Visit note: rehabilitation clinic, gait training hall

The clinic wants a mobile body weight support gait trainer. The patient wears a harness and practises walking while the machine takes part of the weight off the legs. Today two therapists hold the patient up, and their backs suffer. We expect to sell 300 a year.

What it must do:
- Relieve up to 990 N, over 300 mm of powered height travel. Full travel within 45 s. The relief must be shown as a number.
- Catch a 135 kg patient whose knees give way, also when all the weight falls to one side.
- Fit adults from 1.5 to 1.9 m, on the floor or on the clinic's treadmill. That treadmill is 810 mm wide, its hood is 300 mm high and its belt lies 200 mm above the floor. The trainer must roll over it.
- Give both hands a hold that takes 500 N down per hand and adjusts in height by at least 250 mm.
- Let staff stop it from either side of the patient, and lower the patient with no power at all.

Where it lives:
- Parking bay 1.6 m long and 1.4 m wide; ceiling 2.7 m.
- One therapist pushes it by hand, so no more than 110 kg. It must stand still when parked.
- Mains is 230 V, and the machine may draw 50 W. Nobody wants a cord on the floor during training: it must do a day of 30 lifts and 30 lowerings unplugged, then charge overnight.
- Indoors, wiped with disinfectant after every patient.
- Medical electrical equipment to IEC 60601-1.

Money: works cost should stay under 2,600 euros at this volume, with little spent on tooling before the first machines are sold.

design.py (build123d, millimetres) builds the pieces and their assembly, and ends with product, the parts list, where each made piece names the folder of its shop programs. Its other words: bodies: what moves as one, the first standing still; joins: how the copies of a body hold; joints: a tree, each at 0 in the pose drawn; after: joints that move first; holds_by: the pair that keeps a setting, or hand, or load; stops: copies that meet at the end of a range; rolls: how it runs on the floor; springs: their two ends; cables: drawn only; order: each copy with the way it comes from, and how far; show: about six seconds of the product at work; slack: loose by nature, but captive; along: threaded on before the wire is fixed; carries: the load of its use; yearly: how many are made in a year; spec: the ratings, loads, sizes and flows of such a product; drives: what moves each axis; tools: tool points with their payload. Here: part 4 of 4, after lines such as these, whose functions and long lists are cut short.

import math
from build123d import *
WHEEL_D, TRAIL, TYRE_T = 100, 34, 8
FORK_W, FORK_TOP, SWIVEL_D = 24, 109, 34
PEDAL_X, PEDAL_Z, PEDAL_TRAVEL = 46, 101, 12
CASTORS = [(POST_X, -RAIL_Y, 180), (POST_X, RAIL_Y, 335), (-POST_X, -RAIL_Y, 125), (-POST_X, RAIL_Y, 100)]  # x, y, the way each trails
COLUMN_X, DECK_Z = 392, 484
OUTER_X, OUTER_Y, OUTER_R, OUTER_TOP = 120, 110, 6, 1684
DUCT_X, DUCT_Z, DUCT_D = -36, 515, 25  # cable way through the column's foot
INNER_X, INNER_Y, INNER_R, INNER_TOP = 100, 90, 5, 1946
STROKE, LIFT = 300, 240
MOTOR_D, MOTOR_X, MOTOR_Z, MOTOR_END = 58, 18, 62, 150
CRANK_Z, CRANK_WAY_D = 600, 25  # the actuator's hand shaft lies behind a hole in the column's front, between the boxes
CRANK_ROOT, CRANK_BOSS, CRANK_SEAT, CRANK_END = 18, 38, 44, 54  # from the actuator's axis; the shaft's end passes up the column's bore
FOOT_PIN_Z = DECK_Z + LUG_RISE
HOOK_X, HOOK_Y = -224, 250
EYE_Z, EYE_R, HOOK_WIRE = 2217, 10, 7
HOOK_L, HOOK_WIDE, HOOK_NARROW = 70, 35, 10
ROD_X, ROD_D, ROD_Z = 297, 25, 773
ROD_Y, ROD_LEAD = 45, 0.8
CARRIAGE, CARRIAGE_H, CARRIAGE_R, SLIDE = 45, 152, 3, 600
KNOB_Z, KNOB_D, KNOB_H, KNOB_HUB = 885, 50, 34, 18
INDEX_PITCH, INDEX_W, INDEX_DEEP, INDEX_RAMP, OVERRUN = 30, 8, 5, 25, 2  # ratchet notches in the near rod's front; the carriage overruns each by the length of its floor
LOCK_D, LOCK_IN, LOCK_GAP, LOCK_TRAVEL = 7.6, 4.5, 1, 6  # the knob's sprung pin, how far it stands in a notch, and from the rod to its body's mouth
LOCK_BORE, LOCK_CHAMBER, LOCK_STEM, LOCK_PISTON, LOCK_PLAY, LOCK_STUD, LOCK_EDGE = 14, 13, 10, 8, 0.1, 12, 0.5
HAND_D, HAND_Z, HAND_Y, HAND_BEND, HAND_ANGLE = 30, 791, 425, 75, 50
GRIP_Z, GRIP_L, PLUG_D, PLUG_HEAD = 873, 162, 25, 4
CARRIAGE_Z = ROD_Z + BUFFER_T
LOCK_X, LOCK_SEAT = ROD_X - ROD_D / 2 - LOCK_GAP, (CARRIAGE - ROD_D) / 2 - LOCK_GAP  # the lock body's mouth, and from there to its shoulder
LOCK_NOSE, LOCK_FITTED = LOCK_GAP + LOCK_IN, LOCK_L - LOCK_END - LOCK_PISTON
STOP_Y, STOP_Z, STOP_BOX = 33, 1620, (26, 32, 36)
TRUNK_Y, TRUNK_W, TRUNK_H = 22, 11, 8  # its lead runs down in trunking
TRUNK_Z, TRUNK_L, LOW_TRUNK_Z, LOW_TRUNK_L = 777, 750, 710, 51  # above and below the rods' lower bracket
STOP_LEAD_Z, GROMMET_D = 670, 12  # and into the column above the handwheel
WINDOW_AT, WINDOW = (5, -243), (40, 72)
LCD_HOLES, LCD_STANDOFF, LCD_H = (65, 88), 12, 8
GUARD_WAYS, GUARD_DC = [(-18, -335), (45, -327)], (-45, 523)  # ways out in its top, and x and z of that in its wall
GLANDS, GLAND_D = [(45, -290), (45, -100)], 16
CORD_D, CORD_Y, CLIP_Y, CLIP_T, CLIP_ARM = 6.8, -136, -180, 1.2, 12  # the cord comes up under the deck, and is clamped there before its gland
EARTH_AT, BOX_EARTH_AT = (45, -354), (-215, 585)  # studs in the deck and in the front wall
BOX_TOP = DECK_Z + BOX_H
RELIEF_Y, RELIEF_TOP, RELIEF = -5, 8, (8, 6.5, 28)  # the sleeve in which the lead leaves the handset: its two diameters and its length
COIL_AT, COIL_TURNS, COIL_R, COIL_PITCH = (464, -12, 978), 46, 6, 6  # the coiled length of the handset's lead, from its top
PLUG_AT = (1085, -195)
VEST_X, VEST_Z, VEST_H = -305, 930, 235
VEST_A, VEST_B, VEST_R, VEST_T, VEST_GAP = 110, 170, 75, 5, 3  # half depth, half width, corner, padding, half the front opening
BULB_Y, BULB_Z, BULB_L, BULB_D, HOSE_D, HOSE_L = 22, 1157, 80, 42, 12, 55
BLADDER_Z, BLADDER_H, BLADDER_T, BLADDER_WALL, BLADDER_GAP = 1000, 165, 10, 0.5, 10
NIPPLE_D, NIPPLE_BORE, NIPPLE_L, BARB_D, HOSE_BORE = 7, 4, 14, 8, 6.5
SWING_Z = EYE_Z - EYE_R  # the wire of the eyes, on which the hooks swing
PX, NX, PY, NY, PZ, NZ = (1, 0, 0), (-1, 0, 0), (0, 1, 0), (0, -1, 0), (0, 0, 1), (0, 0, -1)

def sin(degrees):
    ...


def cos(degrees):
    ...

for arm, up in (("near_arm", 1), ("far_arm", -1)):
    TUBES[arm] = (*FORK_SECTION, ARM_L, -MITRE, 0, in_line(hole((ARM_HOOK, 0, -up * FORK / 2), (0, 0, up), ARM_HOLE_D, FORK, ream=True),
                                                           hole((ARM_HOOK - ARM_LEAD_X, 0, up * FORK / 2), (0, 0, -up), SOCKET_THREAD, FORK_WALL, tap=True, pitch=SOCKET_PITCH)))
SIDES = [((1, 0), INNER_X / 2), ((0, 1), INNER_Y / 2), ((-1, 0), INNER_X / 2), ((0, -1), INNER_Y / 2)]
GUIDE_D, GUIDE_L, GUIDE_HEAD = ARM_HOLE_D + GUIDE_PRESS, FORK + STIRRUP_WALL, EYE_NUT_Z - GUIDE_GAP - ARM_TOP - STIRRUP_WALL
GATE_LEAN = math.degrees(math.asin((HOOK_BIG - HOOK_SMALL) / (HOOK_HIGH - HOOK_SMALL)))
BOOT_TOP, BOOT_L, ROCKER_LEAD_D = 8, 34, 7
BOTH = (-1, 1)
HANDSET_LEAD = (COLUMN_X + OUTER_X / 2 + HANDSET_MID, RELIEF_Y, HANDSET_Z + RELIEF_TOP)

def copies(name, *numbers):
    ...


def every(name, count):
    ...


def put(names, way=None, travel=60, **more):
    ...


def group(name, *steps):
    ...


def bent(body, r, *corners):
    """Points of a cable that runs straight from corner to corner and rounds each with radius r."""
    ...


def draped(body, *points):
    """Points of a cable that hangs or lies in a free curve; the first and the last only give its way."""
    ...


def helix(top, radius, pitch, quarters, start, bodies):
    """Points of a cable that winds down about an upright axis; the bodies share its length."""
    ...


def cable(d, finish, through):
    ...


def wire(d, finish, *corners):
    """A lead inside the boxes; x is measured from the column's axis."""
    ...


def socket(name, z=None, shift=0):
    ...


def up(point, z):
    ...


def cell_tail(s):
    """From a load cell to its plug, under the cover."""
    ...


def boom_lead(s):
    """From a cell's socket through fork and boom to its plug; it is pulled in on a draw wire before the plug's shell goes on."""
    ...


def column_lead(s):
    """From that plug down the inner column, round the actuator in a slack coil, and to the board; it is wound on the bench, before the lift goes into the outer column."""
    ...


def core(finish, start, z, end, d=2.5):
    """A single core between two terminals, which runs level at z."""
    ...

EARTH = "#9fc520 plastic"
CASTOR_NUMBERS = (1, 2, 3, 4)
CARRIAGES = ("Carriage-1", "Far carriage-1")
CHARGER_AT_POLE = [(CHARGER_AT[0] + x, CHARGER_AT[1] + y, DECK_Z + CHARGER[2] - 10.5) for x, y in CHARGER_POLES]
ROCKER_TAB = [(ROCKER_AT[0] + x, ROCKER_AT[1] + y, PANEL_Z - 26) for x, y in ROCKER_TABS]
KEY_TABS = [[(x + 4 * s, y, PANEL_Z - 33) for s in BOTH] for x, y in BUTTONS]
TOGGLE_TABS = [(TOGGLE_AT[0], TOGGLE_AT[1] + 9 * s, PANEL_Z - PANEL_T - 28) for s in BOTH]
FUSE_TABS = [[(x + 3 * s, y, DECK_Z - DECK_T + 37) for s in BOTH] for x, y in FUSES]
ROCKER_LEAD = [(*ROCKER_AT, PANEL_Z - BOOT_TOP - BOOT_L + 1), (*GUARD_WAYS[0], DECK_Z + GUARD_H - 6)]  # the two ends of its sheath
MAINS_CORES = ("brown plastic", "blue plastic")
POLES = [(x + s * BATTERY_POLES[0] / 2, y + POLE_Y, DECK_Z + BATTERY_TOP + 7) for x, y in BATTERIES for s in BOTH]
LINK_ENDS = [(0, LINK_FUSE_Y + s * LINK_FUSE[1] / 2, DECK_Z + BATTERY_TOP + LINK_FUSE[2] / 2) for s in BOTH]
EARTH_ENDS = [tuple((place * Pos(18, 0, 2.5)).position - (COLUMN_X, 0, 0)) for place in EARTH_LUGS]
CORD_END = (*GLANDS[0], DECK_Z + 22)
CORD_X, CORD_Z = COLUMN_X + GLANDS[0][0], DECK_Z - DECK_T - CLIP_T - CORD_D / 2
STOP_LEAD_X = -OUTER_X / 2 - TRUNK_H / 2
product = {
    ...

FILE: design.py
    # Frames are MIG welded, boxes and covers TIG welded, and all are powder coated afterwards, bare under the earth terminals; screws without a lock washer get thread locker
    # The grooves between handrail and carriage, boom and fork bar, and stirrup and arm are welded up flush, and the boom's post is welded right through to the cap plate
    # The weld toes at handrails and post are ground; weld beads are left off
    # "crimp" is the folded neck of a blind rivet nut, and "press" at studs and standoffs is their clinching
    # "tie" is webbing that goes round a bar; the bladder lies in a sewn pocket, and the vest's edges are bound
    # The load runs in webbing, box-stitched at every lap and crossing: hanging straps, risers, belts, hip tabs, leg loops; the vest only pads it
    # Belts let out 190 and leg loops 100 through their buckles' locks, and draw tight by their free ends; each buckle parts in two, and is drawn shut
    "joins": [
        *[[f"Rail post-{n}", f"Rail-{2 - n % 2}", "weld"] for n in CASTOR_NUMBERS],
        *[[f"Rail sleeve-{n}", f"Rail-{(n + 2) // 3}", "weld"] for n in range(1, 7)],
        *[join for n in (1, 2, 3, 4) for join in ([f"Leg-{n}", f"Saddle-{2 - n % 2}", "weld"], [f"Knee-{n}", f"Leg-{n}", "weld"],
                                                  [f"Knee-{n}", "Front beam-1" if n < 3 else "Rear beam-1", "weld"], [f"Column boss-{n}", "Front beam-1" if n < 3 else "Rear beam-1", "weld"])],
        *[[a, b, "weld"] for a in ("Deck-1", "Cross tube-1") for b in ("Front beam-1", "Rear beam-1")],
        *[[f"Actuator lug-{n}", "Deck-1" if n < 3 else "Push plate-1", "weld"] for n in (1, 2, 3, 4)],
        ["Outer column-1", "Column flange-1", "weld"], *[[name, "Deck-1", "weld"] for name in ("Battery tray-1", "Cross tube-1")],
        *[[a + "-1", b + "-1", "weld"] for a, b in (("Boom post", "Cap plate"), ("Boom corner", "Boom post"), ("Boom tube", "Boom corner"), ("Boom brace", "Boom post"), ("Boom brace", "Boom tube"),
                                                   ("Fork bar", "Boom tube"))],
        *[[tie, block, "weld"] for tie in every("Carriage tie", 2) for block in CARRIAGES], *[[f"Carriage bush-{k + 1}", CARRIAGES[k // 2], "press"] for k in range(4)],
        *[[name, "Outer column-1", "glue"] for name in ("Trunking-1", "Low trunking-1")],
        *[join for n, arm, box in ((1, "Near arm-1", "Control box-1"), (2, "Far arm-1", "Battery box-1")) for join in (
            [f"Fork corner-{n}", "Fork bar-1", "weld"], [arm, f"Fork corner-{n}", "weld"], [f"Cell stirrup-{n}", arm, "weld"],
            [f"Cover cheek-{n}", f"Cover band-{n}", "weld"], [f"Cover back-{n}", f"Cover band-{n}", "weld"], [f"Rod bracket-{n}", "Outer column-1", "weld"],
            [f"Eye bush-{n}", arm, "press"], [f"Mast plug-{n}", "Inner column-1", "glue"], [f"Battery cushion-{n}", f"Battery strap-{n}", "glue"], ["Battery fuse-1", f"Battery-{n}", "rests"],
            [f"Outer end-{n}", box, "weld"], [f"Inner end-{n}", box, "weld"], [f"Box seal-{n}", f"Inner end-{n}", "glue"],
            *[[f"{name}-{n}", CARRIAGES[n - 1], "weld"] for name in ("Handrail", "Grip tube")], [f"Handrail foam-{n}", f"Handrail-{n}", "press"], [f"Grip foam-{n}", f"Grip tube-{n}", "press"],
            [f"Tube plug-{2 * n - 1}", f"Handrail-{n}", "press"], [f"Tube plug-{2 * n}", f"Handrail-{n}", "press"],
            [f"Delta ring-{n}", f"Snap hook-{n}", "linked"], [f"Hanging strap-{n}", f"Delta ring-{n}", "tie"], [f"Hanging strap-{n}", f"Riser-{n + 2}", "sew"],
            [f"Hanging strap-{n}", f"Strap adjuster-{n}", "tie"], [f"Eye tab-{n}", f"Strap adjuster-{n}", "tie"], [f"Eye tab-{n}", f"Riser-{n}", "sew"],
            [f"Hip tab-{n}", f"Hip ring-{n}", "tie"], [f"Eye tab-{n + 2}", f"Hip ring-{n}", "tie"], [f"Leg loop-{n}", f"Eye tab-{n + 2}", "sew"], [f"Leg tail-{n}", f"Leg loop-{n}", "sew"])],
        *[[band, other, "sew"] for band in every("Riser", 4) + every("Hip tab", 2) for other in ["Vest-1", *every("Belt", 3)]],
        ["Belt tail-1", "Belt-2", "sew"], ["Air bladder-1", "Vest-1", "sew"], ["Hand bulb-1", "Air bladder-1", "press"], ["Hanging bulb-1", "Air bladder-1", "press"],
        ["Middle cushion-1", "Battery-1", "glue"], ["Panel film-1", "Control box-1", "glue"], ["Display pane-1", "Control box-1", "glue"], ["Mains switch-1", "Control box-1", "snap"],
        ["Switch boot-1", "Mains switch-1", "press"], ["Handset-1", "Handset stud-1", "rests"],
        *[[name, "Control box-1", "press"] for name in [*every("Display standoff", 4), "Box earth stud-1"]], *[[name, "Deck-1", "press"] for name in [*every("Board standoff", 6), *every("Strap stud", 4), *every("Guard stud", 2), "Clip stud-1", "Earth stud-1"]],
        *[[f"Box nut-{n}", "Rear beam-1" if n % 3 == 1 else "Front beam-1", "crimp"] for n in range(1, 7)],
    ],
    "joints": [
        {"name": "lift", "type": "slide", "on": "frame", "moves": "mast", "at": [COLUMN_X, 0, OUTER_TOP], "axis": [0, 0, 1], "range": [-LIFT, STROKE - LIFT]},
        # The handrails are raised by both grips, and the pin clicks into each notch; to lower them the knob is pulled, and let go it catches them at the next notch
        {"name": "handrails", "type": "slide", "on": "frame", "moves": "carriage", "at": [ROD_X, -ROD_Y, CARRIAGE_Z], "axis": [0, 0, 1], "range": [0, SLIDE + OVERRUN], "after": {"lock": LOCK_TRAVEL},
         "holds_by": ["Lock pin-1", "Index rod-1"]},
        {"name": "lock", "type": "slide", "on": "carriage", "moves": "knob", "at": [LOCK_X, -ROD_Y, KNOB_Z], "axis": [-1, 0, 0], "range": [0, LOCK_TRAVEL]},
        # Turned by hand, this shaft winds the actuator's screw down past its worm wheel through a clutch, 75 turns for the stroke; under power it stands still. The clutch is not drawn
        {"name": "hand lowering", "type": "hinge", "on": "frame", "moves": "handwheel", "at": [COLUMN_X - CRANK_BOSS, 0, CRANK_Z], "axis": [-1, 0, 0], "holds_by": ["Actuator shaft-1", "Actuator case-1"]},
        {"name": "hook swing", "type": "hinge", "on": "mast", "moves": "harness", "at": [HOOK_X, 0, SWING_Z], "axis": [0, 1, 0], "range": [-20, 20], "slack": True, "holds_by": "load"},
        *[joint for n, (x, y, trail) in zip(CASTOR_NUMBERS, CASTORS) for joint in (
            {"name": f"swivel {n}", "type": "hinge", "on": "frame", "moves": f"fork {n}", "at": [x, y, FORK_TOP], "axis": [0, 0, 1]},
            {"name": f"roll {n}", "type": "hinge", "on": f"fork {n}", "moves": f"wheel {n}", "at": [x + TRAIL * cos(trail), y + TRAIL * sin(trail), WHEEL_D / 2], "axis": [-sin(trail), cos(trail), 0]},
            {"name": f"brake {n}", "type": "hinge", "on": f"fork {n}", "moves": f"pedal {n}", "at": [x + PEDAL_X * cos(trail), y + PEDAL_X * sin(trail), PEDAL_Z], "axis": [-sin(trail), cos(trail), 0],
             "range": [0, PEDAL_TRAVEL], "holds_by": [f"Castor pedal-{n}", f"Castor fork-{n}"]})],
    ],
    # The actuator's own end switches cut the motor just before its rod meets these stops
    "stops": [*[{"joint": "lift", "at": end, "between": ["Actuator rod-1", "Actuator case-1"]} for end in (-LIFT, STROKE - LIFT)],
              {"joint": "handrails", "at": 0, "between": ["Carriage bush-1", "Rod buffer-1"]}, {"joint": "handrails", "at": SLIDE + OVERRUN, "between": ["Carriage-1", "Rod bracket-2"]},
              {"joint": "lock", "at": 0, "between": ["Star knob-1", "Lock body-1"]}, {"joint": "lock", "at": LOCK_TRAVEL, "between": ["Lock pin-1", "Lock body-1"]}],
    "springs": [{"copy": "Lock spring-1", "from": ["knob", [LOCK_X - LOCK_PISTON, -ROD_Y, KNOB_Z]], "to": ["carriage", [LOCK_X - LOCK_PISTON - LOCK_FITTED, -ROD_Y, KNOB_Z]]}],
    "rolls": {"along": [1, 0, 0], "wheels": [[f"roll {n}", *copies("Castor tyre", 2 * n - 1, 2 * n)] for n in CASTOR_NUMBERS]},
    # "brake" is the self-locking of worm and lead screw
    "drives": [{"joint": "lift", "by": ["Actuator case-1", "Actuator rod-1"], "rated": 4000, "peak": 4000, "speed": 8, "brake": True}],
    "tools": [{"on": f"Eye bolt-{n}", "at": [HOOK_X, s * HOOK_Y, SWING_Z], "payload_kg": 50.5} for n, s in ((1, -1), (2, 1))],
    "carries": [{"on": every("Eye bolt", 2), "newtons": 990}],
    # Mains, 100 to 240 V, 50 VA: plug, cord, a T1 A fuse in each pole and the two-pole lit switch to the charger. Cores show only under the earthed guard and in the switch's boot; a sheathed lead joins the two.
    # Earth: the cord's longest core has its own nut on the deck's stud, and a second nut holds the leads to charger and control box.
    # 27.6 V, 1.3 A: the charger feeds the batteries through diode D1 and fuse F2, on their own side of the battery switch, so they charge whether that is on or off. It only charges.
    # 24 V, 5 A: two 12 V 7.2 Ah batteries in series, with a 10 A fuse in their link, through the board's fuse F1 and the battery switch; 1.5 mm2 leads.
    # The controller reads the batteries themselves: under 23.5 V at rest it beeps and only lowers.
    # Lift motor, 24 V, 4 A, 6 A peak: the 16 A relays K1 and K2 set its way and short it at rest, and transistor Q3 makes and breaks its current; its end switches are built in; two-core lead through the column's foot.
    # The controller ends a lift at 1100 N on the cells or at 5 A in the shunt.
    # 24 V, 0.2 A: through fuse F3, the stop button, and then a key of the handset or the panel to the relays' coils and Q3's gate; so the stop, or letting go, cuts the drive both ways, whatever the controller does.
    # No key carries the motor's current, and nothing feeds the motor past the stop. With the stop latched, flat batteries or any fault, the handwheel lowers the patient.
    # 5 V, 0.2 A: regulator U1 feeds the controller, the display, and the converter that reads both load cells by their shielded leads.
    # Any key switches U1 on through transistor Q6, and the controller holds it on; it lets go after 30 idle minutes without load, or under 23 V at rest, and the board then draws nothing.
    # Leads to the control box's panel are 250 longer than drawn, so that the box can be laid beside the deck, those from the boom 150, and all leads are tied to their grommets
    "cables": [
        cable(CORD_D, "#c4c4c4 plastic", draped("frame", (*PLUG_AT, 10), (PLUG_AT[0], PLUG_AT[1] + 52, 10), (PLUG_AT[0], -100, 8), (1112, 0, 3.5), (1170, -5, 3.5), (1210, 40, 3.5), (1100, 195, 3.5), (890, 258, 3.5),
                                                (768, 402, 3.5), (645, 368, 3.5), (557, 258, 3.5), (450, 280, 3.5), (398, 195, 4), (420, 58, 100), (438, -70, 185), (CORD_X, CORD_Y, 300), (CORD_X, CORD_Y, 400))
              + bent("frame", 21, (CORD_X, CORD_Y, 420), (CORD_X, CORD_Y, CORD_Z), (CORD_X, CLIP_Y - 25, CORD_Z), (CORD_X, CLIP_Y - 65, 434), (CORD_X, CORD_END[1], 434), (CORD_X, *CORD_END[1:]))),
        *[lead for k, colour in enumerate(MAINS_CORES) for lead in (
            core(colour, CORD_END, 530 + 3 * k, FUSE_TABS[k][1]), core(colour, FUSE_TABS[k][0], 536 - 8 * k, ROCKER_LEAD[1]), core(colour, ROCKER_LEAD[1], 524 - 3 * k, CHARGER_AT_POLE[k]))],
        wire(ROCKER_LEAD_D, "black plastic", ROCKER_LEAD[0], up(ROCKER_LEAD[0], 574.5), up(ROCKER_LEAD[1], 574.5), ROCKER_LEAD[1]),
        *[cable(2, MAINS_CORES[k % 2], [["frame", [COLUMN_X + x, y, z], [0, 0, 1]] for x, y, z in (ROCKER_LEAD[0], tab)]) for k, tab in enumerate(ROCKER_TAB)],
        wire(2.5, EARTH, CORD_END, up(CORD_END, 548), (17, -300, 548), (17, EARTH_AT[1], 548), (17, *EARTH_ENDS[0][1:]), EARTH_ENDS[0]),
        wire(2.5, EARTH, EARTH_ENDS[1], (74, *EARTH_ENDS[1][1:]), (74, EARTH_AT[1], 519), up(CHARGER_AT_POLE[2], 519), CHARGER_AT_POLE[2]),
        wire(2.5, EARTH, EARTH_ENDS[2], (*GUARD_WAYS[1], EARTH_ENDS[2][2]), (*GUARD_WAYS[1], BOX_EARTH_AT[1]), (EARTH_ENDS[3][0], -270, BOX_EARTH_AT[1]), EARTH_ENDS[3]),
        wire(5, "grey plastic", (GUARD_DC[0], *CHARGER_AT_POLE[3][1:]), (GUARD_DC[0], CHARGER_AT_POLE[3][1], GUARD_DC[1]), socket("charger", GUARD_DC[1]), socket("charger")),
        wire(3, "red plastic", POLES[1], up(POLES[1], 610), (0, 235, 610), (0, 250, LINK_ENDS[0][2]), LINK_ENDS[0]),
        wire(3, "red plastic", LINK_ENDS[1], (0, 330, LINK_ENDS[1][2]), (POLES[2][0], 330, 618), up(POLES[2], 618), POLES[2]),
        wire(3, "red plastic", POLES[3], up(POLES[3], 616), (POLES[3][0], 165, 616), (DUCT_X - 2, 165, 616), (DUCT_X - 2, 165, DUCT_Z + 6), (DUCT_X - 2, -84, DUCT_Z + 6), (DUCT_X - 2, -110, 536),
             socket("battery", 536, -2.5), socket("battery", None, -2.5)),
        *[core("red plastic", tab, 552 + 6 * k, socket("switch", None, 2 - 4 * k), 3) for k, tab in enumerate(TOGGLE_TABS)],
        wire(3, "black plastic", POLES[0], up(POLES[0], 606), (DUCT_X - 6, 160, 606), (DUCT_X - 6, 160, DUCT_Z + 2), (DUCT_X - 6, -100, DUCT_Z + 2), (DUCT_X - 6, -125, 530), socket("battery", 530, 2.5), socket("battery", None, 2.5)),
        wire(5, "black plastic", (MOTOR_X, MOTOR_END, FOOT_PIN_Z + MOTOR_Z), (MOTOR_X, 170, FOOT_PIN_Z + MOTOR_Z), (DUCT_X + 3, 170, FOOT_PIN_Z + MOTOR_Z), (DUCT_X + 3, 170, DUCT_Z + 3), (DUCT_X + 3, -90, DUCT_Z + 3),
             (DUCT_X + 3, -115, 532), socket("motor", 532), socket("motor")),
        wire(4, "white plastic", (STOP_LEAD_X, TRUNK_Y, STOP_Z - STOP_BOX[2] / 2 + 6), (STOP_LEAD_X, TRUNK_Y, LOW_TRUNK_Z - 5), (STOP_LEAD_X - 14, TRUNK_Y, STOP_LEAD_Z + 22), (STOP_LEAD_X - 14, TRUNK_Y, STOP_LEAD_Z),
             (DUCT_X - 6, TRUNK_Y, STOP_LEAD_Z), (DUCT_X - 6, TRUNK_Y, DUCT_Z - 2), (DUCT_X - 6, -80, DUCT_Z - 2), (DUCT_X - 30, -115, 526), socket("stop", 526), socket("stop")),
        wire(4, "grey plastic", (WINDOW_AT[0] - 31, WINDOW_AT[1], BOX_TOP - LCD_STANDOFF - 8.6), (WINDOW_AT[0] - 31, WINDOW_AT[1], 603), socket("display", 585), socket("display")),
        *[wire(1.5, colour, tab, up(tab, 586 - 4 * k), socket("keys", 566 - 4 * k, 2 * k - 3), socket("keys", None, 2 * k - 3))
          for k, (colour, tab) in enumerate([("black plastic", KEY_TABS[0][0]), *[("white plastic", tabs[1]) for tabs in KEY_TABS]])],
        *[core("black plastic", one[0], 598, other[0], 1.5) for one, other in zip(KEY_TABS, KEY_TABS[1:])],
        cable(5, "black plastic", draped("frame", *[Vector(HANDSET_LEAD) - (0, 0, drop) for drop in (-10, 0, RELIEF[2] / 2, RELIEF[2], RELIEF[2] + 12)], (464, -20, 1215), (463, -17, 1095), (*COIL_AT[:2], COIL_AT[2] + 25), COIL_AT)
              + helix(COIL_AT, COIL_R, COIL_PITCH, 4 * COIL_TURNS, 0, ["frame"])
              + draped("frame", (464, -20, 700), (466, -18, 675), (490, -2, 598), (521, 4, 490), (521, -14, 425), (484, -55, 368), (COLUMN_X + GLANDS[1][0], GLANDS[1][1] + 6, 400), (COLUMN_X + GLANDS[1][0], GLANDS[1][1], 440))
              + wire(5, "", (*GLANDS[1], 440), (*GLANDS[1], 532), socket("handset", 532), socket("handset"))["through"]),
        *[lead(s) for lead in (cell_tail, boom_lead, column_lead) for s in BOTH],
    ],
    "order": [
        *[group(f"rail {n}", put(f"Rail-{n}"), put(f"Rail post-{n}", PX), put(f"Rail post-{n + 2}", NX), put(copies("Rail sleeve", 3 * n - 2, 3 * n - 1, 3 * n), NY),
                *[step for k in (n, n + 2) for step in (
                    group(f"castor {k}", put([f"Castor {part}-{k}" for part in ("stem", "fork", "wheel", "pedal")] + copies("Castor tyre", 2 * k - 1, 2 * k))), put(f"@castor {k}", NZ))]) for n in (1, 2)],
        group("bridge", put("Cross tube-1"), put("Front beam-1", NX), put("Rear beam-1", PX), put(every("Column boss", 4), PZ), put("Deck-1", PZ, 120), put([*copies("Actuator lug", 1, 2), "Battery tray-1"], PZ),
              put(copies("Knee", 1, 3), NY), put(copies("Knee", 2, 4), PY), put(every("Leg", 4), NZ), put(every("Saddle", 2), NZ),
              put([*every("Board standoff", 6), *every("Strap stud", 4), *every("Guard stud", 2), "Earth stud-1"], NZ), put("Clip stud-1", PZ), put(every("Box nut", 6), PZ, 30)),
        put("@bridge"), put("@rail 1", NZ, 130), put("@rail 2", NZ, 130),  # the bridge stands on trestles
        put(copies("Saddle washer", *range(1, 7)), NY, 30), put(copies("Saddle washer", *range(7, 13)), PY, 30), put(copies("Saddle screw", *range(1, 7)), NY, 40), put(copies("Saddle screw", *range(7, 13)), PY, 40),
        put("Charger-1", PZ), put(every("Charger screw", 4), NZ), put(every("Gland", 2), NZ), put(every("Gland nut", 2), PZ), put(every("Fuse holder", 2), NZ), put(every("Fuse holder nut", 2), PZ),
        *[put(f"Earth {name}", PZ) for name in ("terminal-1", "lock washer-1", "nut-1", "terminal-2", "terminal-3", "lock washer-2", "nut-2")], put("Cord clip-1", NZ), put("Clip nut-1", NZ),
        group("guard", put("Mains guard-1"), put(copies("Guard grommet", 1, 2), PZ, 20), put("Guard grommet-3", PY, 20)), put("@guard", PZ, 100), put(every("Guard lock washer", 2), PZ, 20), put(every("Guard nut", 2), PZ, 20),
        group("lift", put("Push plate-1"), put(copies("Actuator lug", 3, 4), PZ), put("Plate grommet-1", NZ, 20), put(["Actuator case-1", "Actuator rod-1", "Actuator shaft-1"], NZ, 80), put("Actuator pin-2", PX, 70), put("Pin clip-2", PZ, 30),
              put("Inner column-1", PZ, 80), put(every("Mast lock washer", 4), NZ, 20), put(every("Push plate screw", 4), NZ, 40), put(every("Mast plug", 2), PZ, 110),
              *[step for k, ((u, v), half) in enumerate(SIDES) for step in (put(f"Pad shim-{k + 1}", (u, v, 0), 30), put(f"Lower pad-{k + 1}", (u, v, 0), 30), put(copies("Pad screw", 2 * k + 1, 2 * k + 2), (u, v, 0), 30))]),
        group("column weldment", put("Column flange-1"), put("Outer column-1", PZ), put(every("Rod bracket", 2), NX)),
        # The column lies on the bench while the lift slides in from its foot; the grommets go in once the pads have passed their holes, and it is then stood on the bridge as one
        group("column", put("@column weldment"), put("@lift", NZ, INNER_TOP - DECK_Z + 20), put("Grommet-1", NY, 20), put("Grommet-2", PY, 20), put("Stop grommet-1", NX, 20),
              put(every("Upper pad", 4), PZ, 340), put("Collar-1", PZ, 320), *[put(copies(name, *numbers), way, 30) for name in ("Collar spacer", "Collar screw") for numbers, way in (((1, 2), NY), ((3, 4), PY))]),
        put("@column", PZ, 60), put(every("Column washer", 4), PZ, 30), put(every("Column lock washer", 4), PZ, 30), put(every("Column screw", 4), PZ, 50),
        put("Actuator pin-1", NY, 100), put("Pin clip-1", path=[[0, 0, 12], [0, 70, 0]]), put("Handwheel-1", NX, 40), put("Handwheel screw-1", NX, 40), put(["Trunking-1", "Low trunking-1"], NX, 30),
        group("boom", put("Cap plate-1"), put("Boom post-1", PZ), put("Boom corner-1", (-1, 0, 1)), put("Boom tube-1", NX), put("Boom brace-1", (-1, 0, -1)), put("Fork bar-1", NX),
              put("Fork corner-1", NY), put("Fork corner-2", PY), put(["Near arm-1", "Far arm-1"], NX), put(every("Cell stirrup", 2), PZ)),
        put("@boom", PZ), put(copies("Mast lock washer", 5, 6, 7, 8), PZ, 20), put(every("Cap screw", 4), PZ, 40),
        # Each cell's screw is tightened last, when the eye bolt in its bush has lined the cell up
        put(every("Eye bush", 2), path=[[0, 0, GUIDE_L + 2], [-40, 0, 0]]), put(every("Cell socket", 2), PZ, 20), put(every("Load cell", 2), NX, 70), put(every("Eye lock nut", 2), NX, 40), put(every("Eye bolt", 2), NZ, 100),
        put(copies("Mast lock washer", 9, 10), PZ, 20), put(every("Cell screw", 2), PZ, 30), put(every("Cell plug", 2), PZ, 20),
        *[step for n, s in enumerate(BOTH, 1) for step in (group(f"cover {n}", put(f"Cover band-{n}"), put(f"Cover cheek-{n}", (0, s, 0)), put(f"Cover back-{n}", (0, -s, 0))),
                                                          put(f"@cover {n}", PZ, 160), put(f"Cover screw-{n}", (0, s, 0), 30))],
        group("handrails", put("Carriage-1"), put(every("Carriage tie", 2), PY), put("Far carriage-1", PY),
              *[put(f"{name}-{n}", way) for name in ("Grip tube", "Handrail") for n, way in ((1, NY), (2, PY))],
              put(copies("Carriage bush", 1, 3), NZ), put(copies("Carriage bush", 2, 4), PZ), put(every("Bush screw", 4), NX, 20), put("Grip foam-1", NY, 180), put("Grip foam-2", PY, 180),
              put("Handrail foam-1", along="Handrail-1"), put("Handrail foam-2", along="Handrail-2"), put(copies("Tube plug", 1, 3), PX, 20), put(copies("Tube plug", 2, 4), NX, 30),
              put(["Index rod-1", "Guide rod-1"], PZ, 170), put(every("Rod buffer", 2), NZ, 20),
              group("lock", put("Lock body-1"), put("Lock spring-1", PX, 40), put("Lock pin-1", PX, 50), put("Star knob-1", NX, 20)), put("@lock", NX, 30)),
        # The lock pin, standing in its notch, clocks the index rod while the rods' screws are tightened
        put("@handrails", NX, 80), put(every("Rod shim", 2), NX, 40), *[put(copies(name, *numbers), way) for name in ("Rod lock washer", "Rod screw") for numbers, way in (((1, 2), NZ), ((3, 4), PZ))],
        put(["Stop box-1", "Stop button-1"], NX), put(every("Stop screw", 2), NX),
        put("Control board-1", PZ), put(every("Board screw", 6), PZ), put("Battery-1", PZ, 120), put("Middle cushion-1", PX, 30), put("Battery-2", PZ, 120),
        *[step for n in (1, 2) for step in (group(f"strap {n}", put(f"Battery strap-{n}"), put(f"Battery cushion-{n}", NZ, 110)), put(f"@strap {n}", PZ, 120))], put(every("Strap nut", 4), PZ, 130), put("Battery fuse-1", PZ),
        group("control box", put("Control box-1"), put("Outer end-1", NY), put("Inner end-1", PY), put(every("Display standoff", 4), PZ), put("Box earth stud-1", NX, 20),
              put("Panel film-1", PZ), put("Display pane-1", NZ), put("Box seal-1", PY),
              *[put(f"Earth {name}", PX, 20) for name in ("terminal-4", "lock washer-3", "nut-3")],
              put("Display-1", NZ), put(every("Display screw", 4), NZ), put(["Mains switch-1", "Mains switch rocker-1"], PZ), put("Switch boot-1", NZ), put("Battery switch-1", NZ), put("Battery switch nut-1", PZ),
              put(every("Push button", 3), PZ), put(every("Push button nut", 3), NZ)),
        group("battery box", put("Battery box-1"), put("Outer end-2", PY), put("Inner end-2", NY), put("Box seal-2", NY)),
        # The boxes pass under the rods' lower bracket
        put("@control box", path=[[0, 0, 115], [0, -150, 0]]), put("@battery box", path=[[0, 0, 115], [0, 150, 0]]), put(every("Box screw", 6), PZ, 30),
        put("Handset stud-1", PX, 30), put("Stud screw-1", PX, 30), put(["Handset-1", "Handset keypad-1", "Handset sleeve-1"], path=[[0, 0, 40], [60, 0, 0]]), put("Mains plug-1", PZ),
        put(every("Snap hook", 2), path=[[-12, 0, 0], [0, 0, -60]], turn={"at": [HOOK_X, 0, SWING_Z + HOOK_WIRE - (HOOK_WIDE - HOOK_WIRE) / 2], "axis": [0, -1, 0], "angle": 112}),

        group("harness", put("Vest-1"), put("Air bladder-1", path=[[-22, 0, 0], [0, 0, 300]]), put(copies("Riser", 1, 2), NX), put(copies("Riser", 3, 4), PX),
              put(every("Hip ring", 2), NZ), put(every("Hip tab", 2), in_place="threaded"), put(every("Belt buckle", 3), PX), *[put(name, in_place="wound") for name in every("Belt", 3)], put("Belt tail-1", PX),
              put(every("Strap adjuster", 2), NX), put(every("Eye tab", 4), in_place="threaded"), put(every("Delta ring", 2), PZ), put(every("Hanging strap", 2), in_place="threaded"),
              *[put([f"Leg buckle-{n}", f"Leg buckle button-{n}"], PX) for n in (1, 2)], put(every("Leg loop", 2), in_place="wound"), put(every("Leg tail", 2), PX, 30), put("Hanging bulb-1", PX), put("Hand bulb-1", PX)),
        put("@harness", path=[[0, 0, 14], [40, 0, 0], [0, 0, -60]]), put(every("Snap hook gate", 2), (cos(GATE_LEAN), 0, -sin(GATE_LEAN)), 20),
    ],
    "show": [
        {"move": {"lift": -LIFT, "hook swing": -4, "lock": LOCK_TRAVEL}, "seconds": 1.3},
        {"move": {"lift": STROKE - LIFT, "handrails": 6 * INDEX_PITCH}, "seconds": 1.7},
        {"move": {"lock": 0, **{f"swivel {n}": 180 - trail for n, (x, y, trail) in zip(CASTOR_NUMBERS, CASTORS)}}, "seconds": 0.6},
        {"move": {"roll": 250, "hook swing": 6}, "seconds": 0.9}, {"move": {"roll": 500, "hook swing": -6}, "seconds": 0.9},
        {"move": {"hook swing": 0, **{f"brake {n}": PEDAL_TRAVEL for n in CASTOR_NUMBERS}}, "seconds": 0.6},
    ],
    "spec": {
        "grams": 90000, "volts": 230, "watts": 50, "size": [None, 1150, 2130 + LIFT],
        "work": [{"drive": "lift", "by": "motor", "out": "lift", "travel": STROKE, "newtons": 990, "rated": 4000}],
        "flows": [{"of": "air", "bar": 0.2, "in": [VEST_X + VEST_A + HOSE_L / 2, s * BULB_Y, BULB_Z], "out": [VEST_X + VEST_A - VEST_T - BLADDER_T / 2, s * BULB_Y, BULB_Z], "bore": NIPPLE_BORE - 1} for s in BOTH],
        "loads": [{"on": f"Eye bolt-{n}", "newtons": 495, "way": [0, 0, -1], "at": [HOOK_X, s * HOOK_Y, SWING_Z]} for n, s in ((1, -1), (2, 1))]
        + [{"on": name, "newtons": 495, "way": [0, 0, -1]} for name in every("Leg loop", 2)]
        + [{"on": f"Handrail-{n}", "newtons": 500, "way": [0, 0, -1], "at": [VEST_X, s * HAND_Y, HAND_Z]} for n, s in ((1, -1), (2, 1))]
        + [{"on": f"Grip tube-{n}", "newtons": 500, "way": [0, 0, -1], "at": [ROD_X, s * (ROD_Y + (CARRIAGE + GRIP_L) / 2), GRIP_Z]} for n, s in ((1, -1), (2, 1))],
    },
}
